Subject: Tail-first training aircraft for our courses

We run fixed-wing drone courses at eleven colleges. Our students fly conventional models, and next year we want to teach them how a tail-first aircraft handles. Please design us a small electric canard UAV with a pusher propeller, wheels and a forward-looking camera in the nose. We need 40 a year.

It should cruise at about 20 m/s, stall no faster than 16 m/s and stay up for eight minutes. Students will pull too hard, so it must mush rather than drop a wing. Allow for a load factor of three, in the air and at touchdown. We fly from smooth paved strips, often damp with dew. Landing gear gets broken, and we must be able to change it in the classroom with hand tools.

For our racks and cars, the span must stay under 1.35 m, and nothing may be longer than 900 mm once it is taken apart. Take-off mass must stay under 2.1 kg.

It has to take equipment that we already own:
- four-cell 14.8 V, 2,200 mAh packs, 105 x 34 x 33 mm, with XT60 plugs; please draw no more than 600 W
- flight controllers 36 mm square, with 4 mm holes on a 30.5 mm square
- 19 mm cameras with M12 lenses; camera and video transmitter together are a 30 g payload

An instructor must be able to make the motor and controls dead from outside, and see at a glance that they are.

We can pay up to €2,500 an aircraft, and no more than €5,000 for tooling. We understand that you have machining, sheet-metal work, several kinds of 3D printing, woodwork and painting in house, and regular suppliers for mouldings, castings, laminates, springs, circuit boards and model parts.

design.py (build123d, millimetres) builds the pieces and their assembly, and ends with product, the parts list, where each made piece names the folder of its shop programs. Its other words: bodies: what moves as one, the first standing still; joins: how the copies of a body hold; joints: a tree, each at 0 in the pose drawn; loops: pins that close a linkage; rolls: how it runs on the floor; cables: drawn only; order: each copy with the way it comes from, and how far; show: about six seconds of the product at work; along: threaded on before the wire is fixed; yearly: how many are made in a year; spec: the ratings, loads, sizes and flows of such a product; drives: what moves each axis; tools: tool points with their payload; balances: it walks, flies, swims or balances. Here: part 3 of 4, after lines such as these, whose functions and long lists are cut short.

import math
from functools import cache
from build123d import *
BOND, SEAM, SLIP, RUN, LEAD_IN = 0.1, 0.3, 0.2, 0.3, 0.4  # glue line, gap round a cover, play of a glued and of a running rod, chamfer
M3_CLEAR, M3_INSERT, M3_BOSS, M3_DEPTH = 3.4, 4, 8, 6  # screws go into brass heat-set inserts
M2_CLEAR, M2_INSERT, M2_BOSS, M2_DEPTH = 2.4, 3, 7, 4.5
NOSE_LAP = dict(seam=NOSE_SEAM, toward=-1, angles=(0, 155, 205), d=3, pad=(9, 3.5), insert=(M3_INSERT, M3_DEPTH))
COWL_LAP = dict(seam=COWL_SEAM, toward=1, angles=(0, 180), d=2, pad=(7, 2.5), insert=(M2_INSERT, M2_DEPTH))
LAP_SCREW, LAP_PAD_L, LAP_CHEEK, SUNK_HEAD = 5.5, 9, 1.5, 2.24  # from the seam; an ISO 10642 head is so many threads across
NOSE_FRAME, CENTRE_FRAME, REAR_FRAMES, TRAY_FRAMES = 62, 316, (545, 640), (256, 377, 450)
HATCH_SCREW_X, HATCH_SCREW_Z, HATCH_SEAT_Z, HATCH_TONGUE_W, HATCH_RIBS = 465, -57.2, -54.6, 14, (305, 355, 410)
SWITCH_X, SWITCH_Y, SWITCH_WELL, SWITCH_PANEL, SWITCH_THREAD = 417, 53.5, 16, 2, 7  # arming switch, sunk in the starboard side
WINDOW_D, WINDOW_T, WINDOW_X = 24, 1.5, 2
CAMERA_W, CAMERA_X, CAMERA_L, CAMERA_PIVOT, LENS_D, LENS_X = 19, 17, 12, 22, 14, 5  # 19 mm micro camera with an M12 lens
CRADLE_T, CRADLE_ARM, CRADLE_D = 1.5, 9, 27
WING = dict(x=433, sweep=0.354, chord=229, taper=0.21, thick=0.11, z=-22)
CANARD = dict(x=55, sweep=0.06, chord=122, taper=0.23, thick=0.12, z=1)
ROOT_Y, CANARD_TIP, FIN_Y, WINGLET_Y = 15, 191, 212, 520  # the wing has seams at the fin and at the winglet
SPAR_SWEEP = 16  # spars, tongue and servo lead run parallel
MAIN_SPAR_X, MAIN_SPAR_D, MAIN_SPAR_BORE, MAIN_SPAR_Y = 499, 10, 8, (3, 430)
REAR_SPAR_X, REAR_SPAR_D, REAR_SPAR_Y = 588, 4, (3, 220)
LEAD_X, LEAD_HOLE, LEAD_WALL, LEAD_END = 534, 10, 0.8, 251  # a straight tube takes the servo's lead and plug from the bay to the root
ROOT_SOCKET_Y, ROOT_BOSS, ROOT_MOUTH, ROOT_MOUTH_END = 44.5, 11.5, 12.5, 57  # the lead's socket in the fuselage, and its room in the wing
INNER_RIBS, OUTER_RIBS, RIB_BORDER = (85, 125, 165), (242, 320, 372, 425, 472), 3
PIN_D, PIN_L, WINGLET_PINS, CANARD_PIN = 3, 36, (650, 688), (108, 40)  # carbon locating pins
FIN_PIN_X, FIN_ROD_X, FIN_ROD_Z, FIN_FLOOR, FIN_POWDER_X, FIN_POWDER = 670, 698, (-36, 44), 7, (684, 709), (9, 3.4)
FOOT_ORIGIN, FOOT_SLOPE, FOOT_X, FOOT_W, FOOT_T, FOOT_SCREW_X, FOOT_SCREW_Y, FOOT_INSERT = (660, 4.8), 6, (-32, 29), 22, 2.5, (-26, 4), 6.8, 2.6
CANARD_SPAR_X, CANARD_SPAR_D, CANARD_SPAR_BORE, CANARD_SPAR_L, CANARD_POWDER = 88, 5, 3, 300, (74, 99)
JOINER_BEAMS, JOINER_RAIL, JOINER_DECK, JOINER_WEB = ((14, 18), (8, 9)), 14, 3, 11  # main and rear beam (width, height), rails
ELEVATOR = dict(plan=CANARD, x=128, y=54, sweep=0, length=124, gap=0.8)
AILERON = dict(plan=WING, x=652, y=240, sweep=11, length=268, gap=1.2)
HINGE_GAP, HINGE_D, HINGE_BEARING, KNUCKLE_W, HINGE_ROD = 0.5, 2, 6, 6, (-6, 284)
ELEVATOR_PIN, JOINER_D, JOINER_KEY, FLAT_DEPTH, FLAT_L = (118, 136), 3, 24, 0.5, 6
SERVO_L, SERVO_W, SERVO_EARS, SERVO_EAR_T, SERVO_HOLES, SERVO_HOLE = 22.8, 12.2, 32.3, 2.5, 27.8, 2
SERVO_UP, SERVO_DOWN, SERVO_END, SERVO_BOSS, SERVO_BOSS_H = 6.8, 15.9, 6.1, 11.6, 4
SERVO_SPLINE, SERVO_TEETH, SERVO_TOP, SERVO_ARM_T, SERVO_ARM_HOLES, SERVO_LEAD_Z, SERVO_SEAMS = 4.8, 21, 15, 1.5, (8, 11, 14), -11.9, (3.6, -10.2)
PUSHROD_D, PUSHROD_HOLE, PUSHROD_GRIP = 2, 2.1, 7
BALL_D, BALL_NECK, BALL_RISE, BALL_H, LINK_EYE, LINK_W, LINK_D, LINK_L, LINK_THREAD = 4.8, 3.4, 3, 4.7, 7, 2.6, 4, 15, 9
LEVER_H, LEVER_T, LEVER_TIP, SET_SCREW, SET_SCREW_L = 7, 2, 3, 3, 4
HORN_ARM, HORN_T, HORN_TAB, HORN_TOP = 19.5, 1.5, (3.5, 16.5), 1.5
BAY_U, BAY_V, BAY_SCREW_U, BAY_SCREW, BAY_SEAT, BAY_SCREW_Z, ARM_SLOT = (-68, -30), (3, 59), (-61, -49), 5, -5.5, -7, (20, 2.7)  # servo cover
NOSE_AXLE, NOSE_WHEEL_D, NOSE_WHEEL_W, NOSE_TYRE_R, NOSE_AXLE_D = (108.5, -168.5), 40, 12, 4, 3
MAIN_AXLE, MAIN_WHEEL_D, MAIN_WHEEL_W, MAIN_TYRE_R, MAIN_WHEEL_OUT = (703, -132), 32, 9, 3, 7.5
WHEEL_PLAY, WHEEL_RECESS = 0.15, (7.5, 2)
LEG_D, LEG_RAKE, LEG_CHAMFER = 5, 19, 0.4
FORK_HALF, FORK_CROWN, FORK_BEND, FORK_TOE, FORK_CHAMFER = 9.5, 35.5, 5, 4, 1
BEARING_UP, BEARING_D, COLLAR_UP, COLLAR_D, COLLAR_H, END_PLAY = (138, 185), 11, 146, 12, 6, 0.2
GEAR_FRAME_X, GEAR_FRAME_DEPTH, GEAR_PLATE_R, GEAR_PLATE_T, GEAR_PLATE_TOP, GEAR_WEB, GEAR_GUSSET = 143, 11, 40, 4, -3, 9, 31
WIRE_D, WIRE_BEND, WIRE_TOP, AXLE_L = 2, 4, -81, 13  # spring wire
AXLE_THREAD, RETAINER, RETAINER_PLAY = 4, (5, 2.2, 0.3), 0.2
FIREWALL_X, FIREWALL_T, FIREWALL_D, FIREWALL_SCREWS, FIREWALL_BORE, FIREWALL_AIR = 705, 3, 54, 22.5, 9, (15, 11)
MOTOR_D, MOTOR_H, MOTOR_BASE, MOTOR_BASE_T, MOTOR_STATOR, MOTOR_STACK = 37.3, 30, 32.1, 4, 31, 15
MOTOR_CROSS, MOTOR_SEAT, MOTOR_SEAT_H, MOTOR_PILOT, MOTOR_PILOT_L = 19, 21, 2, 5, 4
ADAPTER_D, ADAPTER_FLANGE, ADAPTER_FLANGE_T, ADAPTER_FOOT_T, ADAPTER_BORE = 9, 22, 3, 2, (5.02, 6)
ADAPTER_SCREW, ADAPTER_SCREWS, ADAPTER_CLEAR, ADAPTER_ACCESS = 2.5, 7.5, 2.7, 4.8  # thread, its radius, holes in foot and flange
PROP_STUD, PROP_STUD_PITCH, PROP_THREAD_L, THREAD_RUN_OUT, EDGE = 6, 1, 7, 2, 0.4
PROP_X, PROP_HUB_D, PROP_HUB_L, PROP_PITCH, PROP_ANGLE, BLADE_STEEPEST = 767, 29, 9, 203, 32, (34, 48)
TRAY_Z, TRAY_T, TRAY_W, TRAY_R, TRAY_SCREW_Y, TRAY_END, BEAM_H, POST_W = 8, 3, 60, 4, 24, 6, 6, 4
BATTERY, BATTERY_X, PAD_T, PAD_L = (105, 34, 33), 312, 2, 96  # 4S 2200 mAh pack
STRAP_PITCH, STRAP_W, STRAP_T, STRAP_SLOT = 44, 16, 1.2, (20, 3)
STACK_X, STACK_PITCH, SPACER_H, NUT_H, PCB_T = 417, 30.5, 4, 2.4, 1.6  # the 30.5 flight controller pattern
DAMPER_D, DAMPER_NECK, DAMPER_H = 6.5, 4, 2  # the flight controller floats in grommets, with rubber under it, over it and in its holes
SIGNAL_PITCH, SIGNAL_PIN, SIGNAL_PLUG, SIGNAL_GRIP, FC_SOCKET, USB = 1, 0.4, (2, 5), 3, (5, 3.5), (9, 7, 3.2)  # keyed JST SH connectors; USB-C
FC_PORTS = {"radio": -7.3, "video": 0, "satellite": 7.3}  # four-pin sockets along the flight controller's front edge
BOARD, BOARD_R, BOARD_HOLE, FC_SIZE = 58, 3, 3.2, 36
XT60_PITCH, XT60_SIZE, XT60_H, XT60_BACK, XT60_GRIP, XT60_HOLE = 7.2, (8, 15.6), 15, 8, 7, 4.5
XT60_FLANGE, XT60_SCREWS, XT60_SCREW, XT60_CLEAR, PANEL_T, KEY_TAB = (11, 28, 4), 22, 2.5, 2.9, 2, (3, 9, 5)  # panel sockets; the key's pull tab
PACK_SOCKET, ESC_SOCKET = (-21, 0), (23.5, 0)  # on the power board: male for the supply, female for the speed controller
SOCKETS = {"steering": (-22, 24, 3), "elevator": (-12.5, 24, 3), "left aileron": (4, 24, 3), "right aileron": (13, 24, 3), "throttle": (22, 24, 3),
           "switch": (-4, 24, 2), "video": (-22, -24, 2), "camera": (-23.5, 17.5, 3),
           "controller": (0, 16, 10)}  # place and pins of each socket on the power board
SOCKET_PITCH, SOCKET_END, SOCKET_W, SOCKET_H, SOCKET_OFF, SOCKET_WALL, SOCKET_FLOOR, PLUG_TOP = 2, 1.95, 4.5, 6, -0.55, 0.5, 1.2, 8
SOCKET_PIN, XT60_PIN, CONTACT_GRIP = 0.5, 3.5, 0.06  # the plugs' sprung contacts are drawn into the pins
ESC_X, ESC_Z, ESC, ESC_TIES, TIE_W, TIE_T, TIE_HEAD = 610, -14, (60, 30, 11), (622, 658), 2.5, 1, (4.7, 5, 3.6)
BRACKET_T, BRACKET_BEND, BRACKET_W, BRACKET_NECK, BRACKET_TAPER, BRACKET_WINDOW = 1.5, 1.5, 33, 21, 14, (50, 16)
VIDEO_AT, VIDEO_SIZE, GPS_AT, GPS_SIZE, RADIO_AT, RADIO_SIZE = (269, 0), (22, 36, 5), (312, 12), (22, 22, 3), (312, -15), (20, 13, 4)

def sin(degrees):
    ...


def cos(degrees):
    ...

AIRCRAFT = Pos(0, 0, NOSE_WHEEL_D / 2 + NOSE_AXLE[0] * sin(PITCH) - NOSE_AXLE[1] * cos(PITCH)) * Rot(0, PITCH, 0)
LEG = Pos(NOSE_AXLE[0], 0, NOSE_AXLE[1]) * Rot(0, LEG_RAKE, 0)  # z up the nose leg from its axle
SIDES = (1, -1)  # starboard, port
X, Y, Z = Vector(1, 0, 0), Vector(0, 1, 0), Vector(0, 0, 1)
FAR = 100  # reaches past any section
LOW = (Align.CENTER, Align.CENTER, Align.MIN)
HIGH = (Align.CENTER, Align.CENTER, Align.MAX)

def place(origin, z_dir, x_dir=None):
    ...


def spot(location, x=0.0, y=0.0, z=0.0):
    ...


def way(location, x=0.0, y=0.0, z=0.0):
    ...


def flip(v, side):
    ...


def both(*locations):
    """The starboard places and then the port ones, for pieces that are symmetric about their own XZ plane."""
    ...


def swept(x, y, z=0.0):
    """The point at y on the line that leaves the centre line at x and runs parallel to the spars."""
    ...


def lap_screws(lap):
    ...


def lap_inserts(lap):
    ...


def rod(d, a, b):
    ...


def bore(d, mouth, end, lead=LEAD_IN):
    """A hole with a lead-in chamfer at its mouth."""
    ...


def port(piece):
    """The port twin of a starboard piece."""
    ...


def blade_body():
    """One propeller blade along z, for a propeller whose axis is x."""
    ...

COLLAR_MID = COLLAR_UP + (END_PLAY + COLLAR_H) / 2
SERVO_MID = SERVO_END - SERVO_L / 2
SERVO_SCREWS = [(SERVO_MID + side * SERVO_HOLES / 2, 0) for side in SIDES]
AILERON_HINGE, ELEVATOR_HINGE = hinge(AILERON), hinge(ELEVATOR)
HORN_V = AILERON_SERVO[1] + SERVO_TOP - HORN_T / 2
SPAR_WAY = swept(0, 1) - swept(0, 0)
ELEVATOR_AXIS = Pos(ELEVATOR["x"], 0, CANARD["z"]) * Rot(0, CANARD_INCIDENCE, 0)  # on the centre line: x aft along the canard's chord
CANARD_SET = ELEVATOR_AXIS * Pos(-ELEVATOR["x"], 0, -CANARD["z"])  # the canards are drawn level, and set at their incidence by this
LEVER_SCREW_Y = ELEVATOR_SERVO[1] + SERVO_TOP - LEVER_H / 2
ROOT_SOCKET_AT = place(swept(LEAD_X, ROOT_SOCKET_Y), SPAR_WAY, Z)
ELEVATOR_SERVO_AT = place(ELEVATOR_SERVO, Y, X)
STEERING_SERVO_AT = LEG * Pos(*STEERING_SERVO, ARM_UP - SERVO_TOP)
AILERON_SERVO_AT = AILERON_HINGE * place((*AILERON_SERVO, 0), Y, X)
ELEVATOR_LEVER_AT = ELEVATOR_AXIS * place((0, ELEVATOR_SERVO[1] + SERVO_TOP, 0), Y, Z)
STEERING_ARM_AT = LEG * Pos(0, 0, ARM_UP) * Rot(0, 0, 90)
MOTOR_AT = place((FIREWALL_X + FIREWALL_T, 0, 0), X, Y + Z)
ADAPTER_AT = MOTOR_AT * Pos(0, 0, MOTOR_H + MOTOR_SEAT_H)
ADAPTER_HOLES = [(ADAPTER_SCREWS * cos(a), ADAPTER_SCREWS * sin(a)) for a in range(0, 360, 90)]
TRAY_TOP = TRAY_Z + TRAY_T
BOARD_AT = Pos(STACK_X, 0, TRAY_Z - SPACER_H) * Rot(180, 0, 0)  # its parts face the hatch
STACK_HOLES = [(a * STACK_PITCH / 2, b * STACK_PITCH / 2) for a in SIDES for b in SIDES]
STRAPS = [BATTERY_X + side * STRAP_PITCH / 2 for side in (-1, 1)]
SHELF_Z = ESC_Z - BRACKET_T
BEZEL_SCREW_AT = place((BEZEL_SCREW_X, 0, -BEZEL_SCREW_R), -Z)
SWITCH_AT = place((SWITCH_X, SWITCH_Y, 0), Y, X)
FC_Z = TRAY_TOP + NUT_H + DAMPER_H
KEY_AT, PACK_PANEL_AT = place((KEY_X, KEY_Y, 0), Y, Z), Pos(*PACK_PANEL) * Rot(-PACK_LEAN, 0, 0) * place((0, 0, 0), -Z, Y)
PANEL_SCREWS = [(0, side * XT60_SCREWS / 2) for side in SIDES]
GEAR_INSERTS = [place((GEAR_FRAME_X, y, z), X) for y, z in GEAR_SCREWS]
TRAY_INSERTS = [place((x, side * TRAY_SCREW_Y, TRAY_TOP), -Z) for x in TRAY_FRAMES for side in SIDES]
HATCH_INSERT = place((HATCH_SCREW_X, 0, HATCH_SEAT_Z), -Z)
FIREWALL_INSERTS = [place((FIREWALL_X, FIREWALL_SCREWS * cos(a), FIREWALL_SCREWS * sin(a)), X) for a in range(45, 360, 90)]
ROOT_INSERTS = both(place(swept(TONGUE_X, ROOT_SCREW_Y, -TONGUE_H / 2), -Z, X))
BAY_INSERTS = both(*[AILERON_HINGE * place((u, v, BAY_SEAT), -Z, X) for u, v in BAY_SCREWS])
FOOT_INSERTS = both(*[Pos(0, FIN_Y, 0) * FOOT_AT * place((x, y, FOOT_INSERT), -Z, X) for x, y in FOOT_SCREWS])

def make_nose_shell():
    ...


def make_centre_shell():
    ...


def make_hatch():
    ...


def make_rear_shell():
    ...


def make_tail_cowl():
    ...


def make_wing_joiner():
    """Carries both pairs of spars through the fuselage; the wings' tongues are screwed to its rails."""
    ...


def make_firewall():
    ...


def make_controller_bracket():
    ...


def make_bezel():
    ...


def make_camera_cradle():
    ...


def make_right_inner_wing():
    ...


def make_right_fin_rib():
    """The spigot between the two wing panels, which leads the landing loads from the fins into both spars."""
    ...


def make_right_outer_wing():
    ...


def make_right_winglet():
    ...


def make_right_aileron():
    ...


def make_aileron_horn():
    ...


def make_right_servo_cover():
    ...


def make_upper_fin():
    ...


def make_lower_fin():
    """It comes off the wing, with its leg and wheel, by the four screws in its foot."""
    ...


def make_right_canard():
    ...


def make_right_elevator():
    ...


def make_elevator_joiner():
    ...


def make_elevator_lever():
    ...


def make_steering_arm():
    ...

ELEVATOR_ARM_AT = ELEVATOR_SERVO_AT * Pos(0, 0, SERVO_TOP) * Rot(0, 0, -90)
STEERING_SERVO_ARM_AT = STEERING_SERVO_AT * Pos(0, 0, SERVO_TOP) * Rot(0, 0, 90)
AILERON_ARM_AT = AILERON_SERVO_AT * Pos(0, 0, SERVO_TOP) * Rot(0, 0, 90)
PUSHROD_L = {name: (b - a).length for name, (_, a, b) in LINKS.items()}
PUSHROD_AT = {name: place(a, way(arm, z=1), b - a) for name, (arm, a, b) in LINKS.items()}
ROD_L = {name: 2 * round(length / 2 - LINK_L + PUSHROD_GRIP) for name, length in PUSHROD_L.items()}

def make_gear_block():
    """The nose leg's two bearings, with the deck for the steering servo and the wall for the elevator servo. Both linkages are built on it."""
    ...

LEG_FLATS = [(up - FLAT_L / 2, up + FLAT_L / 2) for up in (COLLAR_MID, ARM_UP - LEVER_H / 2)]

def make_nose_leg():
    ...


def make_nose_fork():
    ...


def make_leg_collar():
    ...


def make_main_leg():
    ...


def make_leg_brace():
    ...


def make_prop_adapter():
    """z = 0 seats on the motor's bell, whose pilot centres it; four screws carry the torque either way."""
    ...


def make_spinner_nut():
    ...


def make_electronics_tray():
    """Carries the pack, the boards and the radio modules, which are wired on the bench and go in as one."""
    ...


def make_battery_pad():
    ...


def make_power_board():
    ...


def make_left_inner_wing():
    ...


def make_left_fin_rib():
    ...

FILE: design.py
def make_left_outer_wing():
    return port(make_right_outer_wing())


def make_left_winglet():
    return port(make_right_winglet())


def make_left_aileron():
    return port(make_right_aileron())


def make_left_servo_cover():
    return port(make_right_servo_cover())


def make_left_canard():
    return port(make_right_canard())


def make_left_elevator():
    return port(make_right_elevator())


# ======== Bought parts

def stick(d, length, inside=0.0):
    """A length of carbon rod or tube, or a dowel pin, with chamfered ends."""
    with BuildPart() as piece:
        Cylinder(d / 2, length, align=LOW)
        chamfer(piece.edges().filter_by(GeomType.CIRCLE), min(RUN, d / 8))
        if inside:
            Hole(inside / 2)
    return piece.part


def spar_length(ys):
    return round((ys[1] - ys[0]) / cos(SPAR_SWEEP))


def sleeve(outside, inside, height):
    with BuildPart() as piece:
        Cylinder(outside / 2, height, align=LOW)
        Hole(inside / 2)
    return piece.part


def screw(d, length, head_d, head_h, dome, drive):
    """A screw whose head stands on z = 0; drive is the size of its hexagon key, or 0 for a cross recess."""
    with BuildPart() as piece:
        Cylinder(head_d / 2, head_h, align=LOW)
        fillet(piece.edges().group_by(Axis.Z)[-1], dome)
        Cylinder(d / 2, length, align=HIGH)
        chamfer(piece.edges().group_by(Axis.Z)[0], d / 8)
        with BuildSketch(Plane.XY.offset(head_h)):
            if drive:
                RegularPolygon(drive / 2, 6, major_radius=False)
            else:
                Rectangle(d, d / 4)
                Rectangle(d / 4, d)
        extrude(amount=-0.6 * head_h, mode=Mode.SUBTRACT)
    return piece.part


def sunk_screw(d, length, drive):
    """ISO 10642; z = 0 is the top of its head."""
    head = SUNK_HEAD * d / 2
    with BuildPart() as piece:
        Cone(d / 2, head, head - d / 2, align=HIGH)
        Cylinder(d / 2, length, align=HIGH)
        chamfer(piece.edges().group_by(Axis.Z)[0], d / 10)
        with BuildSketch():
            RegularPolygon(drive / 2, 6, major_radius=False)
        extrude(amount=-0.4 * d, mode=Mode.SUBTRACT)
    return piece.part


def make_link_ball():
    """Stands on its neck."""
    with BuildPart() as ball:
        with Locations((0, 0, BALL_RISE)):
            Sphere(BALL_D / 2)
        Cylinder(BALL_NECK / 2, BALL_RISE, align=LOW)
        split(bisect_by=Plane.XY.offset(BALL_H), keep=Keep.BOTTOM)
        Hole(PUSHROD_HOLE / 2)
    return ball.part


def make_ball_link():
    """Round its ball, with the shank along x."""
    with BuildPart() as link:
        with Locations((0, 0, BALL_RISE)):
            Cylinder(LINK_EYE / 2, LINK_W)
        add(rod(LINK_D, (LINK_EYE / 2 - 0.7, 0, BALL_RISE), (LINK_L, 0, BALL_RISE)))
        with Locations((0, 0, BALL_RISE)):
            Sphere(BALL_D / 2 + 0.02, mode=Mode.SUBTRACT)
        add(rod(PUSHROD_D, (LINK_L - LINK_THREAD, 0, BALL_RISE), (LINK_L, 0, BALL_RISE)), mode=Mode.SUBTRACT)
    return link.part


def threaded_rod(length):
    with BuildPart() as piece:
        Cylinder(PUSHROD_D / 2, length, align=HIGH)
        chamfer(piece.edges().group_by(Axis.Z)[0], PUSHROD_D / 8)
    return piece.part


def make_damper():
    """z = 0 is the underside of the board that it is buttoned into."""
    with BuildPart() as damper:
        with Locations((0, 0, -DAMPER_H), (0, 0, PCB_T)):
            Cylinder(DAMPER_D / 2, DAMPER_H, align=LOW)
        Cylinder(DAMPER_NECK / 2, PCB_T, align=LOW)
        Hole(1.5)
    return damper.part


def make_set_screw():
    with BuildPart() as piece:
        Cylinder(SET_SCREW / 2, SET_SCREW_L, align=HIGH)
        chamfer(piece.edges().group_by(Axis.Z)[0], 0.36)
        with BuildSketch():
            RegularPolygon(0.75, 6, major_radius=False)
        extrude(amount=-1.5, mode=Mode.SUBTRACT)
    return piece.part


def nut(d, flats, height, collar=0.0):
    with BuildPart() as piece:
        with BuildSketch():
            RegularPolygon(flats / 2, 6, major_radius=False)
        extrude(amount=height)
        if collar:
            Cylinder(flats * 0.46, height + collar, align=LOW)
        Hole(d / 2)
    return piece.part


def make_servo_case():
    with BuildPart() as case:
        with BuildSketch(Plane.XY.offset(-SERVO_DOWN)):
            with Locations((SERVO_MID, 0)):
                RectangleRounded(SERVO_L, SERVO_W, 0.6)
        extrude(amount=SERVO_DOWN + SERVO_UP)
        with BuildSketch(*[Plane.XY.offset(z) for z in SERVO_SEAMS]):  # seams between lid, middle and floor
            with Locations((SERVO_MID, 0)):
                Rectangle(SERVO_L + 1, SERVO_W + 1)
                Rectangle(SERVO_L - 0.5, SERVO_W - 0.5, mode=Mode.SUBTRACT)
        extrude(amount=0.25, mode=Mode.SUBTRACT)
        with BuildSketch():
            with Locations((SERVO_MID, 0)):
                RectangleRounded(SERVO_EARS, SERVO_W, 1)
            with Locations(*SERVO_SCREWS):
                Circle(SERVO_HOLE / 2, mode=Mode.SUBTRACT)
        extrude(amount=SERVO_EAR_T)
        with BuildSketch(Plane.XY.offset(SERVO_UP)):  # covers of the last two gears
            Circle(SERVO_BOSS / 2)
            with Locations((-SERVO_BOSS / 2 - 1, 0)):
                Circle(SERVO_BOSS / 4)
        extrude(amount=SERVO_BOSS_H)
        with Locations((0, 0, SERVO_UP + SERVO_BOSS_H)):
            Hole(SERVO_SPLINE / 2 + 0.05, SERVO_BOSS_H)
    return case.part


def make_servo_output():
    with BuildPart() as output:
        with Locations((0, 0, SERVO_UP + 0.05)):
            Cylinder(SERVO_SPLINE / 2, SERVO_TOP - 1.25 - SERVO_UP, align=LOW)
        with Locations((0, 0, SERVO_UP + SERVO_BOSS_H + 0.4)):
            with PolarLocations(SERVO_SPLINE / 2, SERVO_TEETH):
                Box(0.5, 0.3, SERVO_BOSS_H, align=LOW, mode=Mode.SUBTRACT)  # between the spline's teeth
    return output.part


def make_servo_arm():
    """z = 0 is its top face; its centre screw is drawn on it."""
    tip, hub = SERVO_ARM_HOLES[-1], SERVO_SPLINE / 2 + 1.2
    with BuildPart() as arm:
        Cylinder(hub, SERVO_TOP - SERVO_UP - SERVO_BOSS_H - 0.5, align=HIGH)
        with BuildSketch():
            Polygon((0, -3), (tip, -2.3), (tip, 2.3), (0, 3), align=None)
            with Locations((tip, 0)):
                Circle(2.3)
            with Locations(*[(r, 0) for r in SERVO_ARM_HOLES]):
                Circle(PUSHROD_HOLE / 2, mode=Mode.SUBTRACT)
        extrude(amount=-SERVO_ARM_T)
        with Locations((0, 0, -1.2)):
            Cylinder(SERVO_SPLINE / 2, SERVO_BOSS_H, align=HIGH, mode=Mode.SUBTRACT)
        Cylinder(1.8, 1, align=LOW)
        with BuildSketch(Plane.XY.offset(1)):
            Rectangle(2.4, 0.5)
            Rectangle(0.5, 2.4)
        extrude(amount=-0.7, mode=Mode.SUBTRACT)
    return arm.part


def make_motor_base():
    with BuildPart() as base:
        with BuildSketch():
            Circle(MOTOR_BASE / 2)
            with PolarLocations(MOTOR_BASE / 2, 4, 45):
                Circle(MOTOR_BASE * 0.17, mode=Mode.SUBTRACT)  # open between the four arms
            with PolarLocations(MOTOR_CROSS / 2, 4):
                Circle(1.5, mode=Mode.SUBTRACT)
        extrude(amount=MOTOR_BASE_T)
        Cylinder(MOTOR_STATOR * 0.2, MOTOR_H - 3, align=LOW)  # bearing tube that carries the stator
        Hole(MOTOR_STATOR * 0.1 + 0.1)
    return base.part

def make_motor_windings():
    with BuildPart() as stator:
        with Locations((0, 0, (MOTOR_BASE_T + MOTOR_H - 2.6) / 2)):
            Cylinder(MOTOR_STATOR / 2, MOTOR_STACK)  # the steel teeth's tips
            Cylinder(MOTOR_STATOR / 2 - 1, MOTOR_H - 3.4 - MOTOR_BASE_T)  # the coils stand out above and below
            Cylinder(MOTOR_STATOR * 0.2, MOTOR_H, mode=Mode.SUBTRACT)
            with PolarLocations(MOTOR_STATOR * 0.42, 12):
                Box(MOTOR_STATOR * 0.3, MOTOR_STATOR * 0.04, MOTOR_H, mode=Mode.SUBTRACT)  # between 12 coils
    return stator.part


def make_motor_bell():
    with BuildPart() as bell:
        with BuildSketch(Plane.XY.offset(MOTOR_BASE_T + 0.5)):
            Circle(MOTOR_D / 2)
            Circle(MOTOR_STATOR / 2 + 0.25, mode=Mode.SUBTRACT)  # steel ring with its magnets
        extrude(amount=MOTOR_H - MOTOR_BASE_T - 1.5)
        with BuildSketch(Plane.XY.offset(MOTOR_H - 2.5)):
            Circle(MOTOR_D / 2)
            with PolarLocations((MOTOR_SEAT + MOTOR_STATOR) / 4 + 0.3, 6, 30):
                # air windows between six spokes
                RectangleRounded((MOTOR_STATOR - MOTOR_SEAT) / 2 - 0.6, MOTOR_STATOR * 0.22, 1.2, mode=Mode.SUBTRACT)
        extrude(amount=1.5)
        chamfer(bell.edges().group_by(Axis.Z)[-1].sort_by(SortBy.LENGTH)[-1], 0.6)
        with Locations((0, 0, MOTOR_H)):
            Cylinder(MOTOR_STATOR * 0.1, MOTOR_H - 0.5, align=HIGH)  # shaft in the bearings
            Cylinder(MOTOR_PILOT / 2, MOTOR_SEAT_H + MOTOR_PILOT_L, align=LOW)
        chamfer(bell.edges().group_by(Axis.Z)[-1], 0.5)
        with Locations((0, 0, MOTOR_H + MOTOR_SEAT_H)):
            Cylinder(MOTOR_SEAT / 2, MOTOR_SEAT_H + 2.5, align=HIGH)
            with Locations(*ADAPTER_HOLES):
                Hole(ADAPTER_SCREW / 2, MOTOR_SEAT_H + 2.5)
    return bell.part


def make_propeller():
    with BuildPart() as propeller:
        Cylinder(PROP_HUB_D / 2, PROP_HUB_L, rotation=(0, 90, 0))
        blade = blade_body()
        add([blade, blade.moved(Rot(180, 0, 0))])
        Cylinder(PROP_STUD / 2 + 0.05, FAR, rotation=(0, 90, 0), mode=Mode.SUBTRACT)
    return propeller.part


def wheel(d, width, edge, axle):
    with BuildPart() as piece:
        Cylinder(d / 2, width)
        fillet(piece.edges().filter_by(GeomType.CIRCLE), edge)
        Hole((axle + WHEEL_PLAY) / 2)
    return piece.part


def make_nose_wheel():
    with BuildPart() as nose_wheel:
        add(wheel(NOSE_WHEEL_D, NOSE_WHEEL_W, NOSE_TYRE_R, NOSE_AXLE_D))
        Cylinder(NOSE_AXLE_D, 2 * FORK_HALF - LEG_D - 2 * END_PLAY)
        Hole((NOSE_AXLE_D + WHEEL_PLAY) / 2)
    return nose_wheel.part


def make_main_wheel():
    with BuildPart() as main_wheel:
        add(wheel(MAIN_WHEEL_D, MAIN_WHEEL_W, MAIN_TYRE_R, WIRE_D))
        with Locations(*[(0, 0, side * MAIN_WHEEL_W / 2) for side in SIDES]):
            Cylinder(WHEEL_RECESS[0] / 2, 2 * WHEEL_RECESS[1], mode=Mode.SUBTRACT)
    return main_wheel.part


def make_camera():
    with BuildPart() as camera:
        with BuildSketch(Plane.YZ.offset(CAMERA_X)):
            RectangleRounded(CAMERA_W, CAMERA_W, 2)
        extrude(amount=CAMERA_L)
        add(rod(LENS_D, (LENS_X, 0, 0), (CAMERA_X, 0, 0)))
        add(bore(LENS_D - 6, (LENS_X, 0, 0), (LENS_X + 1.5, 0, 0), 1), mode=Mode.SUBTRACT)
        add([rod(2, (CAMERA_PIVOT, side * (CAMERA_W / 2 - 3.5), 0), (CAMERA_PIVOT, side * CAMERA_W, 0)) for side in SIDES], mode=Mode.SUBTRACT)
    return camera.part


def pack(size, edge):
    with BuildPart() as piece:
        Box(*size, align=LOW)
        fillet(piece.edges().filter_by(Axis.X), edge)
    return piece.part


def band(width, height, t, long, edge):
    """A strap or tie drawn tight round a bundle that stands on z = 0."""
    with BuildPart() as piece:
        with BuildSketch(Plane.YZ):
            with Locations((0, height / 2)):
                RectangleRounded(width + 2 * t, height + 2 * t, edge)
                Rectangle(width, height, mode=Mode.SUBTRACT)
        extrude(amount=long / 2, both=True)
    return piece.part


def make_cable_tie():
    height = ESC[2] + BRACKET_T
    with BuildPart() as tie:
        add(band(ESC[1], height, TIE_T, TIE_W, 1.5))
        with Locations((0, ESC[1] / 2 - TIE_HEAD[1], height + TIE_T)):
            Box(*TIE_HEAD, align=LOW)
    return tie.part


def make_speed_controller():
    with BuildPart() as controller:
        add(pack(ESC, 1))
        with Locations((0, 0, ESC[2])):  # heat sink
            with GridLocations(0, 3.5, 1, 7):
                Box(ESC[0] - 12, 1.8, 5, mode=Mode.SUBTRACT)
    return controller.part


def signal_outline(pins):
    """A JST SH plug seen from its mouth, with the two ribs that key it."""
    with BuildSketch() as outline:
        Rectangle((pins + 1) * SIGNAL_PITCH, SIGNAL_PLUG[0])
        with Locations((0, -SIGNAL_PLUG[0] / 2)):
            Rectangle((pins + 1.8) * SIGNAL_PITCH, SIGNAL_PLUG[0] / 3, align=(Align.CENTER, Align.MIN))
    return outline.sketch


def signal_plug(pins):
    """z = 0 is the socket's mouth, and z points out of it."""
    with BuildPart() as piece:
        extrude(signal_outline(pins).moved(Pos(0, 0, -SIGNAL_GRIP)), amount=SIGNAL_PLUG[1])
        with GridLocations(SIGNAL_PITCH, 0, pins, 1):
            Cylinder((SIGNAL_PIN - CONTACT_GRIP) / 2, SIGNAL_GRIP, align=HIGH, mode=Mode.SUBTRACT)
    return piece.part


def signal_room(pins):
    """The inside of a JST SH socket, round its pins."""
    with BuildPart() as room:
        extrude(signal_outline(pins), amount=-SIGNAL_GRIP)
        with Locations((0, 0, -SIGNAL_GRIP)):
            with GridLocations(SIGNAL_PITCH, 0, pins, 1):
                Cylinder(SIGNAL_PIN / 2, SIGNAL_GRIP - 0.5, align=LOW, mode=Mode.SUBTRACT)
    return room.part


# The mouths of the flight controller's sockets, from its own origin
PORTS_AT = {name: place((-FC_SIZE / 2, y, PCB_T + FC_SOCKET[1] / 2), -X, -Y) for name, y in FC_PORTS.items()}
RIBBON_AT, RIBBON_PINS = place((0, -FC_SIZE / 2, PCB_T + FC_SOCKET[1] / 2), -Y, X), SOCKETS["controller"][2]


def make_flight_controller():
    with BuildPart() as controller:
        with BuildSketch():
            RectangleRounded(FC_SIZE, FC_SIZE, 2.7)
            with Locations(*STACK_HOLES):
                Circle(DAMPER_NECK / 2, mode=Mode.SUBTRACT)
        extrude(amount=PCB_T)
        with Locations((0, 0, PCB_T)):
            Box(10, 10, 1.4, align=LOW)  # processor
            with Locations((9, 5), (9, -4)):
                Box(3, 3, 1, align=LOW)  # gyro with accelerometer, barometer
            with Locations(((FC_SOCKET[0] - FC_SIZE) / 2, 0)):
                Box(FC_SOCKET[0], 22, FC_SOCKET[1], align=LOW)  # keyed sockets
            with Locations((0, (FC_SOCKET[0] - FC_SIZE) / 2)):
                Box(13, *FC_SOCKET, align=LOW)
            with Locations((0, (FC_SIZE - USB[1]) / 2)):
                Box(*USB, align=LOW)
        add([*(signal_room(4).moved(at) for at in PORTS_AT.values()), signal_room(RIBBON_PINS).moved(RIBBON_AT)], mode=Mode.SUBTRACT)
        with BuildSketch(Plane((0, FC_SIZE / 2, PCB_T + USB[2] / 2), x_dir=X, z_dir=Y)):  # USB-C receptacle
            SlotOverall(8.34, 2.56)
            Rectangle(6.7, 0.7, mode=Mode.SUBTRACT)
        extrude(amount=-6.2, mode=Mode.SUBTRACT)
    return controller.part


def module(size, aerial):
    """A small shielded radio board with its aerial on top."""
    with BuildPart() as piece:
        add(pack(size, 0.8))
        with Locations((0, 0, size[2])):
            Box(*aerial, align=LOW)
    return piece.part


def xt60_outline(grow):
    with BuildSketch() as outline:
        Rectangle(XT60_SIZE[0] + 2 * grow, XT60_SIZE[1] + 2 * grow)
        chamfer(outline.vertices().group_by(Axis.Y)[0], 2.5 + 0.6 * grow)  # the bevelled end is minus
    return outline.sketch


def xt60_male(on_board):
    """Stands on its back, mouth up."""
    with BuildPart() as piece:
        extrude(xt60_outline(0), amount=XT60_H)
        extrude(xt60_outline(-0.8).moved(Pos(0, 0, XT60_H - XT60_GRIP)), amount=XT60_GRIP, mode=Mode.SUBTRACT)
        with GridLocations(0, XT60_PITCH, 1, 2):
            with Locations((0, 0, XT60_H - XT60_GRIP)):
                Cylinder(XT60_PIN / 2, XT60_GRIP - 1, align=LOW)
            if on_board:
                Cylinder((XT60_HOLE - SLIP) / 2, PCB_T + 1.5, align=HIGH)  # solder pins
    return piece.part


def xt60_female(on_board):
    """Stands on its back, nose up."""
    with BuildPart() as piece:
        extrude(xt60_outline(0), amount=XT60_BACK)
        extrude(xt60_outline(-0.85), amount=XT60_BACK + XT60_GRIP)
        with GridLocations(0, XT60_PITCH, 1, 2):
            with Locations((0, 0, XT60_BACK)):
                Cylinder((XT60_PIN - CONTACT_GRIP) / 2, XT60_GRIP, align=LOW, mode=Mode.SUBTRACT)
            if on_board:
                Cylinder((XT60_HOLE - SLIP) / 2, PCB_T + 1.5, align=HIGH)  # solder pins
    return piece.part


def xt60_panel(half):
    """With a flange that lies behind the panel, and two nuts in it."""
    with BuildPart() as piece:
        add(half(on_board=False))
        with BuildSketch(Plane.XY.offset(XT60_BACK)):
            RectangleRounded(*XT60_FLANGE[:2], 3)
            with Locations(*PANEL_SCREWS):
                Circle(XT60_SCREW / 2, mode=Mode.SUBTRACT)
        extrude(amount=-XT60_FLANGE[2])
    return piece.part


def make_arming_key():
    """An XT60 plug whose pins are bridged under a pull tab."""
    t, high, eye = KEY_TAB
    with BuildPart() as piece:
        add(xt60_male(on_board=False))
        with BuildSketch(Plane.YZ):
            RectangleRounded(XT60_SIZE[1] - 2, 2 * high, TRAY_R)
            Rectangle(FAR, FAR, align=(Align.CENTER, Align.MIN), mode=Mode.SUBTRACT)
            with Locations((0, -high / 2)):
                Circle(eye / 2, mode=Mode.SUBTRACT)
        extrude(amount=t / 2, both=True)
    return piece.part


def socket_cavity(pins):
    """The inside of a JST PH socket, with the slot that keys its plug."""
    length = (pins - 1) * SOCKET_PITCH + 2 * SOCKET_END
    with BuildSketch() as cavity:
        with Locations((0, SOCKET_OFF)):
            Rectangle(length - 2 * SOCKET_WALL, SOCKET_W - 2 * SOCKET_WALL)
            Rectangle((pins - 1.5) * SOCKET_PITCH, SOCKET_W / 2, align=(Align.CENTER, Align.MIN))
    return length, cavity.sketch.moved(Pos(0, 0, SOCKET_FLOOR))


def lead_socket(pins):
    length, cavity = socket_cavity(pins)
    with BuildPart() as piece:
        with Locations((0, SOCKET_OFF)):
            Box(length, SOCKET_W, SOCKET_H, align=LOW)
        extrude(cavity, amount=SOCKET_H, mode=Mode.SUBTRACT)
        with GridLocations(SOCKET_PITCH, 0, pins, 1):
            Cylinder(SOCKET_PIN / 2, SOCKET_H - 1, align=LOW)
    return piece.part


def lead_plug(pins):
    length, cavity = socket_cavity(pins)
    with BuildPart() as piece:
        extrude(cavity, amount=PLUG_TOP - SOCKET_FLOOR)
        with Locations((0, SOCKET_OFF, PLUG_TOP)):
            Box(length, SOCKET_W, 1, align=HIGH)  # the rim that it is pulled by
        with GridLocations(SOCKET_PITCH, 0, pins, 1):
            Cylinder((SOCKET_PIN - CONTACT_GRIP) / 2, SOCKET_H, align=LOW, mode=Mode.SUBTRACT)
    return piece.part


def make_root_socket():
    """A socket on a lead, with a rim that stops it in its seat."""
    with BuildPart() as piece:
        with BuildSketch(Plane.XY.offset(SOCKET_H)):
            with Locations((0, SOCKET_OFF)):
                Circle(ROOT_BOSS / 2 - RUN)
                Rectangle(socket_cavity(3)[0], SOCKET_W, mode=Mode.SUBTRACT)
        extrude(amount=-1)
        add(lead_socket(3))
    return piece.part


def make_arming_switch():
    """z = 0 is the panel's outer face."""
    with BuildPart() as switch:
        with Locations((0, 0, -SWITCH_PANEL)):
            Cylinder(4.75, 10, align=HIGH)
            Cylinder(SWITCH_THREAD / 2, SWITCH_PANEL + 3, align=LOW)
            Cylinder(2.5, SWITCH_PANEL + 7.5, align=LOW)  # button
            with Locations((2.5, 0, -10), (-2.5, 0, -10)):
                Box(0.6, 2, 4, align=HIGH)  # solder tags
    return switch.part


# ======== Places of the small parts

SERVOS_AT = [ELEVATOR_SERVO_AT, STEERING_SERVO_AT, *both(AILERON_SERVO_AT)]
SERVO_ARMS_AT = [ELEVATOR_ARM_AT, STEERING_SERVO_ARM_AT, *both(AILERON_ARM_AT)]
RODS = [("elevator", PUSHROD_AT["elevator"], LEVER_T), ("steering", PUSHROD_AT["steering"], LEVER_T),
        *(("aileron", at, HORN_T) for at in both(PUSHROD_AT["aileron"]))]
# Each ball link: on its ball's seat with x toward the rod, and the thickness of the lever that it is bolted to
LINKS_AT = [(at * Pos(x, 0, 0) * Rot(0, 0, turn), t) for name, at, lever_t in RODS
            for x, turn, t in ((0, 0, SERVO_ARM_T), (PUSHROD_L[name], 180, lever_t))]
RODS_AT = [at * place(((PUSHROD_L[name] + ROD_L[name]) / 2, 0, BALL_RISE), X) for name, at, _ in RODS]
HINGES_AT = [AILERON_HINGE, Pos(AILERON["x"], -AILERON["y"], WING["z"]) * Rot(0, 0, AILERON["sweep"])]
MAIN_LEGS_AT = both(place((MAIN_AXLE[0], FIN_Y, MAIN_AXLE[1]), Z, Y))
MAIN_WHEELS_AT = both(place((MAIN_AXLE[0], FIN_Y + MAIN_WHEEL_OUT, MAIN_AXLE[1]), Y, X))
HUB_HALF = MAIN_WHEEL_W / 2 - WHEEL_RECESS[1] + RETAINER_PLAY
PINS_AT = both(CANARD_SET * place((CANARD_PIN[0], CANARD_PIN[1] - PIN_L / 2, CANARD["z"]), Y, X), Pos(FIN_PIN_X, FIN_Y, WING["z"] - PIN_L / 2),
               *[place((x, WINGLET_Y - PIN_L / 2, WING["z"]), Y, X) for x in WINGLET_PINS])
SET_SCREW_OUT = SET_SCREW_L - FLAT_DEPTH
SET_SCREWS_AT = [ELEVATOR_AXIS * place((0, LEVER_SCREW_Y, -JOINER_D / 2 - SET_SCREW_OUT), -Z),
                 *(LEG * place((LEG_D / 2 + SET_SCREW_OUT, 0, sum(flat) / 2), X) for flat in LEG_FLATS)]
M3_JOINTS = [*((at, GEAR_PLATE_T) for at in GEAR_INSERTS), *((at, FIREWALL_T) for at in FIREWALL_INSERTS), *((at, TRAY_T) for at in TRAY_INSERTS),
             *((at, JOINER_DECK) for at in ROOT_INSERTS), (HATCH_INSERT, HATCH_SEAT_Z - HATCH_SCREW_Z)]
LARGE_INSERTS_AT = [*(at for at, _ in M3_JOINTS), *lap_inserts(NOSE_LAP)]
SMALL_INSERTS_AT = [*BAY_INSERTS, *lap_inserts(COWL_LAP), *FOOT_INSERTS]
PROP_AT = Pos(PROP_X, 0, 0) * Rot(-PROP_ANGLE, 0, 0)
BATTERY_Z = TRAY_Z - PAD_T - BATTERY[2]
FC_AT = Pos(STACK_X, 0, FC_Z)
PACK_SOCKET_AT, ESC_SOCKET_AT = (BOARD_AT * Pos(*at, PCB_T) for at in (PACK_SOCKET, ESC_SOCKET))
PANEL_SOCKET_AT = PACK_PANEL_AT * Rot(0, 0, 180)  # plus forward
ROOT_LEADS_AT = [at * Pos(0, -SOCKET_OFF, 0) for at in both(ROOT_SOCKET_AT)]
MATED = Pos(0, 0, XT60_H + XT60_BACK) * Rot(0, 180, 0)  # the back of an XT60 plug in its socket
CONNECTORS = {"Two-pin": 2, "Three-pin": 3, "Ten-pin": 10}
SOCKETS_AT = {count: [BOARD_AT * Pos(x, y, PCB_T) for x, y, pins in SOCKETS.values() if pins == count] for count in CONNECTORS.values()}


if __name__ == "__main__":
    A = AIRCRAFT
    locating_pin, main_spar, rear_spar = stick(PIN_D, PIN_L), stick(MAIN_SPAR_D, spar_length(MAIN_SPAR_Y),
                                                                    MAIN_SPAR_BORE), stick(REAR_SPAR_D, spar_length(REAR_SPAR_Y))
    hinge_rod, elevator_pin, fin_rod = (stick(d, end - start) for d, (start, end) in
                                        ((HINGE_D, HINGE_ROD), (HINGE_D, ELEVATOR_PIN), (PIN_D, FIN_ROD_Z)))
    upper_fin, lower_fin, horn = make_upper_fin(), make_lower_fin(), make_aileron_horn()
    main_leg, brace, main_wheel = make_main_leg(), make_leg_brace(), make_main_wheel()
    servo_case, servo_output, servo_arm, set_screw = make_servo_case(), make_servo_output(), make_servo_arm(), make_set_screw()
    link_ball, ball_link, aileron_pushrod = make_link_ball(), make_ball_link(), threaded_rod(ROD_L["aileron"])
    small_nut, wheel_retainer = nut(2, 4, 1.6, 0.6), sleeve(*RETAINER)
    link_screw, nose_screw, small_sunk_screw = screw(2, 10, 3.8, 2, 0.2, 1.5), sunk_screw(3, 8, 2), sunk_screw(2, 6, 1.3)
    fin_screw, adapter_screw, panel_screw = screw(2, 8, 4, 1.6, 0.9, 0), screw(2.5, 6, 4.5, 2.5, 0.25, 2), screw(2.5, 6, 4.7, 1.4, 1.15, 1.5)
    frame_screw, stack_screw, motor_screw = screw(3, 8, 5.7, 1.65, 1.4, 2), screw(3, 25, 5.7, 1.65, 1.4, 2), screw(3, 8, 5.5, 3, 0.3, 2.5)
    cover_screw, camera_screw, servo_screw = screw(2, 5, 4, 1.6, 0.9, 0), screw(2, 4, 4, 1.6, 0.9, 0), screw(2, 8, 3.8, 1.65, 0.9, 0)
    with BuildPart() as m3_insert:
        add(sleeve(M3_INSERT, 3, 4).moved(Pos(0, 0, -4)))
    with BuildPart() as m2_insert:
        add(sleeve(M2_INSERT, 2, 3).moved(Pos(0, 0, -3)))
    spacer, damper, tray_nut, lock_nut = sleeve(6, BOARD_HOLE, SPACER_H), make_damper(), nut(3, 5.5, NUT_H), nut(3, 5.5, NUT_H, 1.6)
    strap, tie = band(BATTERY[1], TRAY_TOP - BATTERY_Z, STRAP_T, STRAP_W, 2), make_cable_tie()
    sockets, plugs = ({pins: half(pins) for pins in SOCKETS_AT} for half in (lead_socket, lead_plug))
    root_socket, port_plug = make_root_socket(), signal_plug(4)
    assembly = Compound(children=[
        A * make_centre_shell(),  # Centre shell-1
        A * make_nose_shell(),  # Nose shell-1
        *[A * at * Pos(0, 0, -BOND) * nose_screw for at in lap_screws(NOSE_LAP)],  # Nose screw
        A * make_rear_shell(),  # Rear shell-1
        A * make_tail_cowl(),  # Tail cowl-1
        *[A * at * Pos(0, 0, -BOND) * small_sunk_screw for at in lap_screws(COWL_LAP)],  # Cowl screw
        A * make_hatch(),  # Hatch-1
        A * make_wing_joiner(),  # Wing joiner-1
        A * place((0, 0, 0), -X, -Z) * make_bezel(),  # Bezel-1
        A * BEZEL_SCREW_AT * small_sunk_screw,  # Bezel screw-1
        A * place((WINDOW_X, 0, 0), X) * stick(WINDOW_D, WINDOW_T),  # Window-1
        A * make_camera_cradle(),  # Camera cradle-1
        A * make_camera(),  # Camera-1
        *[A * at * camera_screw for at in both(place((CAMERA_PIVOT, CAMERA_W / 2 + CRADLE_T, 0), Y, X))],  # Camera screw
        A * CANARD_SET * make_right_canard(),  # Right canard-1
        A * CANARD_SET * make_left_canard(),  # Left canard-1
        A * CANARD_SET * place((CANARD_SPAR_X, -CANARD_SPAR_L / 2, CANARD["z"]), Y) * stick(CANARD_SPAR_D, CANARD_SPAR_L, CANARD_SPAR_BORE),  # Canard spar-1
        A * CANARD_SET * ELEVATOR_HINGE * make_right_elevator(),  # Right elevator-1
        A * CANARD_SET * Pos(0, -2 * ELEVATOR["y"], 0) * ELEVATOR_HINGE * make_left_elevator(),  # Left elevator-1
        *[A * at * elevator_pin for at in both(CANARD_SET * ELEVATOR_HINGE * place((0, ELEVATOR_PIN[0], 0), Y, X))],  # Elevator pin
        A * ELEVATOR_AXIS * place((0, 0, 0), Y, -Z) * make_elevator_joiner(),  # Elevator joiner-1
        A * ELEVATOR_LEVER_AT * make_elevator_lever(),  # Elevator lever-1
        A * RODS_AT[0] * threaded_rod(ROD_L["elevator"]),  # Elevator pushrod-1
        A * make_gear_block(),  # Gear block-1
        A * LEG * make_nose_leg(),  # Nose leg-1
        A * LEG * Rot(0, 0, 90) * make_nose_fork(),  # Nose fork-1
        A * LEG * place((0, -FORK_HALF - LEG_D / 2, 0), Y) * stick(NOSE_AXLE_D, 2 * FORK_HALF + LEG_D),  # Nose axle-1
        A * LEG * Rot(90, 0, 0) * make_nose_wheel(),  # Nose wheel-1
        A * LEG * Pos(0, 0, COLLAR_MID) * make_leg_collar(),  # Leg collar-1
        A * STEERING_ARM_AT * make_steering_arm(),  # Steering arm-1
        A * RODS_AT[1] * threaded_rod(ROD_L["steering"]),  # Steering pushrod-1
        *[A * at * set_screw for at in SET_SCREWS_AT],  # Set screw
        A * make_right_inner_wing(),  # Right inner wing-1
        A * make_left_inner_wing(),  # Left inner wing-1
        A * make_right_fin_rib(),  # Right fin rib-1
        A * make_left_fin_rib(),  # Left fin rib-1
        A * make_right_outer_wing(),  # Right outer wing-1
        A * make_left_outer_wing(),  # Left outer wing-1
        A * make_right_winglet(),  # Right winglet-1
        A * make_left_winglet(),  # Left winglet-1
        *[A * at * main_spar for at in both(place(swept(MAIN_SPAR_X, MAIN_SPAR_Y[0]), SPAR_WAY, Z))],  # Main spar
        *[A * at * rear_spar for at in both(place(swept(REAR_SPAR_X, REAR_SPAR_Y[0]), SPAR_WAY, Z))],  # Rear spar
        *[A * at * locating_pin for at in PINS_AT],  # Locating pin
        A * HINGES_AT[0] * make_right_aileron(),  # Right aileron-1
        A * HINGES_AT[1] * make_left_aileron(),  # Left aileron-1
        *[A * at * hinge_rod for at in both(AILERON_HINGE * place((0, HINGE_ROD[0], 0), Y, X))],  # Hinge rod
        *[A * at * horn for at in both(AILERON_HINGE * Pos(0, HORN_V, 0))],  # Aileron horn
        *[A * at * aileron_pushrod for at in RODS_AT[2:]],  # Aileron pushrod
        A * make_right_servo_cover(),  # Right servo cover-1
        A * make_left_servo_cover(),  # Left servo cover-1
        *[A * at * servo_case for at in SERVOS_AT],  # Servo
        *[A * at * servo_output for at in SERVOS_AT],  # Servo output
        *[A * at * servo_arm for at in SERVO_ARMS_AT],  # Servo arm
        *[A * at * Pos(x, y, SERVO_EAR_T) * servo_screw for at in SERVOS_AT for x, y in SERVO_SCREWS],  # Servo screw
        *[A * at * link_ball for at, _ in LINKS_AT],  # Link ball
        *[A * at * ball_link for at, _ in LINKS_AT],  # Ball link
        *[A * at * Pos(0, 0, BALL_H) * link_screw for at, _ in LINKS_AT],  # Link screw
        *[A * at * Pos(0, 0, -t) * Rot(180, 0, 0) * small_nut for at, t in LINKS_AT],  # Link nut
        *[A * Pos(0, side * FIN_Y, 0) * upper_fin for side in SIDES],  # Upper fin
        *[A * Pos(0, side * FIN_Y, 0) * lower_fin for side in SIDES],  # Lower fin
        *[A * at * Pos(0, 0, FOOT_INSERT + FOOT_T) * fin_screw for at in FOOT_INSERTS],  # Fin screw
        *[A * Pos(FIN_ROD_X, side * FIN_Y, WING["z"] + FIN_ROD_Z[0]) * fin_rod for side in SIDES],  # Fin rod
        *[A * at * main_leg for at in MAIN_LEGS_AT],  # Main leg
        *[A * Pos(MAIN_AXLE[0], side * FIN_Y, MAIN_AXLE[1]) * brace for side in SIDES],  # Leg brace
        *[A * at * main_wheel for at in MAIN_WHEELS_AT],  # Main wheel
        *[A * at * Pos(0, 0, -HUB_HALF - RETAINER[2]) * wheel_retainer for at in MAIN_WHEELS_AT],  # Wheel retainer
        *[A * at * Pos(0, 0, HUB_HALF) * small_nut for at in MAIN_WHEELS_AT],  # Wheel nut
        A * MOTOR_AT * make_firewall(),  # Firewall-1
        A * MOTOR_AT * make_motor_base(),  # Motor base-1
        A * MOTOR_AT * make_motor_windings(),  # Motor windings-1
        A * MOTOR_AT * make_motor_bell(),  # Motor bell-1
        *[A * MOTOR_AT * at * Pos(0, 0, -FIREWALL_T - BRACKET_T) * Rot(180, 0, 0) * motor_screw for at in PolarLocations(MOTOR_CROSS / 2, 4)],  # Motor screw
        A * ADAPTER_AT * make_prop_adapter(),  # Prop adapter-1
        *[A * ADAPTER_AT * Pos(x, y, ADAPTER_FOOT_T) * adapter_screw for x, y in ADAPTER_HOLES],  # Adapter screw
        A * PROP_AT * make_propeller(),  # Propeller-1
        A * PROP_AT * place((PROP_HUB_L / 2, 0, 0), X, Y) * make_spinner_nut(),  # Spinner nut-1
        A * Pos(FIREWALL_X, 0, 0) * make_controller_bracket(),  # Controller bracket-1
        A * Pos(ESC_X + ESC[0] / 2, 0, ESC_Z) * make_speed_controller(),  # Speed controller-1
        *[A * Pos(x, 0, SHELF_Z) * tie for x in ESC_TIES],  # Cable tie
        A * Pos(BATTERY_X, 0, TRAY_Z - PAD_T) * make_battery_pad(),  # Battery pad-1
        A * Pos(BATTERY_X, 0, BATTERY_Z) * pack(BATTERY, 3),  # Battery-1
        *[A * Pos(x, 0, BATTERY_Z) * strap for x in STRAPS],  # Battery strap
        A * Pos(*VIDEO_AT, TRAY_TOP) * module(VIDEO_SIZE, (4, 4, 26)),  # Video transmitter-1
        A * Pos(*GPS_AT, TRAY_TOP) * module(GPS_SIZE, (18, 18, 4)),  # Satellite receiver-1
        A * Pos(*RADIO_AT, TRAY_TOP) * module(RADIO_SIZE, (3, 3, 6)),  # Radio receiver-1
        A * Pos(0, 0, TRAY_Z) * make_electronics_tray(),  # Electronics tray-1
        A * BOARD_AT * make_power_board(),  # Power board-1
        A * PACK_SOCKET_AT * xt60_male(on_board=True),  # Battery socket-1
        A * PACK_SOCKET_AT * MATED * xt60_female(on_board=False),  # Harness plug-1
        A * PANEL_SOCKET_AT * xt60_panel(xt60_male),  # Panel socket-1
        A * PANEL_SOCKET_AT * MATED * xt60_female(on_board=False),  # Battery plug-1
        A * KEY_AT * xt60_panel(xt60_female),  # Arming socket-1

        A * KEY_AT * MATED * make_arming_key(),  # Arming key-1
        *[A * at * Pos(x, y, XT60_BACK + PANEL_T) * panel_screw for at in (KEY_AT, PACK_PANEL_AT) for x, y in PANEL_SCREWS],  # Panel screw
        A * ESC_SOCKET_AT * xt60_female(on_board=True),  # Controller socket-1
        A * ESC_SOCKET_AT * MATED * xt60_male(on_board=False),  # Controller plug-1
        *[A * at * sockets[2] for at in SOCKETS_AT[2]],  # Two-pin socket
        *[A * at * sockets[3] for at in SOCKETS_AT[3]],  # Three-pin socket
        *[A * at * sockets[10] for at in SOCKETS_AT[10]],  # Ten-pin socket
        *[A * at * plugs[2] for at in SOCKETS_AT[2]],  # Two-pin plug
        *[A * at * plugs[3] for at in SOCKETS_AT[3]],  # Three-pin plug
        *[A * at * plugs[10] for at in SOCKETS_AT[10]],  # Ten-pin plug
        *[A * at * root_socket for at in ROOT_LEADS_AT],  # Root socket
        *[A * at * plugs[3] for at in ROOT_LEADS_AT],  # Root plug
        A * FC_AT * make_flight_controller(),  # Flight controller-1
        *[A * FC_AT * at * port_plug for at in PORTS_AT.values()],  # Signal plug
        A * FC_AT * RIBBON_AT * signal_plug(RIBBON_PINS),  # Ribbon plug-1
        *[A * Pos(STACK_X + x, y, TRAY_Z - SPACER_H) * spacer for x, y in STACK_HOLES],  # Spacer
        *[A * Pos(STACK_X + x, y, TRAY_TOP) * tray_nut for x, y in STACK_HOLES],  # Tray nut
        *[A * FC_AT * Pos(x, y, 0) * damper for x, y in STACK_HOLES],  # Damper
        *[A * Pos(STACK_X + x, y, TRAY_Z - SPACER_H - PCB_T) * Rot(180, 0, 0) * stack_screw for x, y in STACK_HOLES],  # Stack screw
        *[A * FC_AT * Pos(x, y, PCB_T + DAMPER_H) * lock_nut for x, y in STACK_HOLES],  # Stack nut
        A * SWITCH_AT * make_arming_switch(),  # Arming switch-1
        A * SWITCH_AT * nut(SWITCH_THREAD, 10, 1.8),  # Switch nut-1
        *[A * at * m3_insert.part for at in LARGE_INSERTS_AT],  # Large insert
        *[A * at * Pos(0, 0, grip) * frame_screw for at, grip in M3_JOINTS],  # Frame screw
        *[A * at * m2_insert.part for at in SMALL_INSERTS_AT],  # Small insert
        *[A * at * Pos(0, 0, BAY_SEAT - BAY_SCREW_Z) * cover_screw for at in BAY_INSERTS],  # Cover screw
    ])


# ======== The product

def point(*v):
    """A point given from the aircraft datum, as the aircraft stands."""
    return [round(c, 4) for c in spot(AIRCRAFT, *Vector(*v))]


def heading(*v):
    return [round(c, 6) for c in way(AIRCRAFT, *Vector(*v).normalized())]


def copies(name, *numbers):
    return [f"{name}-{n}" for n in numbers]


def put(names, toward=None, travel=0):
    step = {"put": [names] if isinstance(names, str) else names}
    return {**step, "from": heading(toward), "travel": travel} if toward else step


def lead_in(names, *moves):
    """A way in by several straight moves, listed from the place outward."""
    return {**put(names), "path": [[round(c, 4) for c in way(AIRCRAFT, *move)] for move in moves]}


def servo(n):
    return [f"Servo-{n}", f"Servo output-{n}", f"Servo arm-{n}"]


def hinge_joint(name, on, moves, at, axis, limits=None):
    return {"name": name, "type": "hinge", "on": on, "moves": moves, "at": point(at), "axis": heading(axis),
            **({"range": list(limits)} if limits else {})}


POWER_D, PHASE_D, SIGNAL_D, FINE_D = 3.4, 2.6, 1.1, 0.8  # 14, 16 and 26 AWG; 28 AWG for the JST SH plugs


def cable(d, finish, first, points, last):
    """A lead inside the airframe: its direction at both ends, and the points between."""
    points = [Vector(p) for p in points]
    between = [(b - a).normalized() + (c - b).normalized() for a, b, c in zip(points, points[1:], points[2:])]
    return {"d": d, "finish": finish, "through": [["airframe", point(p), heading(t)] for p, t in zip(points, [first, *between, last])]}


def flat_lead(colours, first, points, last, across=X, d=SIGNAL_D):
    """Wires side by side along one way; across is the line of the pins at its end."""
    points, sides = [Vector(p) for p in points], [across]
    for along in reversed([first, *((b - a).normalized() for a, b in zip(points, points[2:]))]):
        sides.insert(0, (sides[0] - along * sides[0].dot(along)).normalized())
    shifts = [(n - (len(colours) - 1) / 2) * (d + 0.1) for n in range(len(colours))]
    return [cable(d, f"{colour} plastic", first, [p + side * shift for p, side in zip(points, sides)], last)
            for colour, shift in zip(colours, shifts)]


def socket(name, rise=0.0):
    return spot(BOARD_AT, *SOCKETS[name][:2], PCB_T + PLUG_TOP + rise)


def into(name, offset):
    """The last two points of a lead that comes along the belly side of the board and turns up into a socket."""
    return [socket(name, 8) + Vector(offset), socket(name)]


def bow(x, y, z, radius, angles):
    """Points of a power lead's bend, round a centre and under it."""
    return [(x - radius * cos(a), y, z - radius * sin(a)) for a in angles]


def wing_lead(side):
    """From the aileron's servo, through the wing's tube, to its plug at the root."""
    # A service loop behind the servo pays out when the wing or the servo's cover comes off
    in_bay = ((-31, 19.2), (-27, 24), (-26.5, 40), (-25, 44), (-21.5, 45.5), (-18, 44), (-16.5, 40), (-16.5, 16), (-18.5, 11), (-24, 8.5),
              (-38.5, 8), (-44.5, 6.5))
    run = [spot(AILERON_SERVO_AT, SERVO_END, 0, SERVO_LEAD_Z), *(spot(AILERON_HINGE, u, v) for u, v in in_bay),
           *(swept(LEAD_X, y) for y in (LEAD_END - 2, LEAD_END - 12, INNER_RIBS[0])), spot(ROOT_SOCKET_AT, z=PLUG_TOP)]
    return flat_lead(SERVO_WIRES, flip(way(AILERON_SERVO_AT, x=1), side), [flip(p, side) for p in run], flip(-SPAR_WAY, side), Z)


def root_lead(n, side):
    """From the socket at the wing's root to the power board."""
    run = [flip(spot(ROOT_SOCKET_AT), side), (541, side * 34, -18), (528, side * 27, -11), (505, side * 22, -7),
           *[(490, 0, -1), (472, -18, -5)][2 * n:], (462, -27 - 3 * n, -14 - 5 * n), (448, -28, -20 - 5 * n)]
    return flat_lead(SERVO_WIRES, flip(-SPAR_WAY, side), [*run, *into(f"{HANDS[n].lower()} aileron", (3, 0, -1 - 2 * n))], Z)


def port_lead(colours, run, name):
    """Along the tray, from a module to its plug on the flight controller."""
    end = spot(FC_AT * PORTS_AT[name], z=SIGNAL_PLUG[1] - SIGNAL_GRIP)
    return flat_lead(colours, X, [*run, (TRAY_FRAMES[1], end.Y, end.Z - 2), end], X, Y, FINE_D)


def turn_out(at, pin, leave, toward, outer=False):
    """A power lead's quarter turn from the back of an XT60 (pin 1 is plus, -1 minus); an outer one goes round its neighbour."""
    start, radius = spot(at, y=pin * XT60_PITCH / 2), POWER_BEND + XT60_PITCH * outer
    return [start + (leave * sin(a) + toward * (1 - cos(a))) * radius for a in range(0, 91, 30)]


def linkage(n):
    """Both links are screwed onto the rod, which sets its length."""
    rod_name, ends = CONTROLS[n - 1][2], [[f"{name}-{k}" for name in ("Link ball", "Ball link")] for k in (2 * n - 1, 2 * n)]
    along = way(RODS[n - 1][1], x=1)
    return {"group": f"linkage {n}", "steps": [put(rod_name), put(ends[0], -along, 12), put(ends[1], along, 12)]}


def bolt_linkage(n, free):
    """Lays a linkage on its two levers and bolts its balls; free is the open side."""
    up, pair = way(RODS[n - 1][1], z=1), (2 * n - 1, 2 * n)
    return [linkage(n), lead_in(f"@linkage {n}", up * 2, free * 25), lead_in(copies("Link screw", *pair), up * 11, free * 25),
            lead_in(copies("Link nut", *pair), -up * 4.2, free * 25)]


HANDS, LEG_UP, LEG_AFT = ("Right", "Left"), way(LEG, z=1), way(LEG, x=1)
SERVO_WIRES, SUPPLY_WIRES = ("brown", "red", "orange"), ("black", "red")
VIDEO_WIRES, SERIAL_WIRES = (*SUPPLY_WIRES, "yellow"), (*SUPPLY_WIRES, "white", "green")
GREY = "#9a9e9f paint"
SERVO_NAME = "hobby servo 23 x 12 with a 14 mm arm for M2 ball links, metal gears, 0.18 N m, 5 V 0.8 A"
MOTOR_NAME = "brushless outrunner motor 3115, 750 KV, for a bolt-on adapter"
LINK_NAME = "ball link M2, nylon, with a 4.8 brass ball"
PAINTED = ["Centre shell", "Nose shell", "Rear shell", "Tail cowl", "Hatch", "Upper fin", "Lower fin",
           *(f"{hand} {name}" for hand in HANDS for name in ("canard", "elevator", "inner wing", "outer wing", "winglet", "aileron", "servo cover"))]
MADE = {**{name: ("PA12", GREY) for name in PAINTED},
        **{name: ("PA12", "white plastic") for name in ("Wing joiner", "Gear block", "Right fin rib", "Left fin rib")},
        "Camera cradle": ("PA12", "black plastic"), "Firewall": ("phenolic laminate", "#b9b07a plastic"), "Battery pad": ("foam", "black foam"),
        "Power board": ("FR4", "green plastic"),
        "Electronics tray": ("plywood", "plywood"), "Leg collar": ("brass C360", "brass"),
        **{name: ("aluminium 5052-H32", "aluminium") for name in ("Aileron horn", "Controller bracket")},
        **{name: ("aluminium 6061-T6", "black anodised") for name in ("Bezel", "Prop adapter", "Spinner nut")},
        **{name: ("aluminium 6061-T6", "aluminium") for name in ("Elevator lever", "Steering arm")},
        "Nose fork": ("stainless steel 304", "stainless steel"),
        # bar that is bought quenched and tempered, with a yield of 500 MPa
        "Elevator joiner": ("stainless steel 420", "stainless steel"),
        # spring-tempered rod and wire, with a yield over 1100 MPa: the legs are the gear's springs
        **{name: ("stainless spring steel 301", "stainless steel") for name in ("Nose leg", "Main leg", "Leg brace")}}


def thread(male, d, pitch, a, b):
    return {"male": male, "d": d, "pitch": pitch, "from": list(a), "to": list(b)}


def unit(name, material, finish, grams, **more):
    return {"bought": name, "material": material, "finish": finish, "grams": grams, **more}
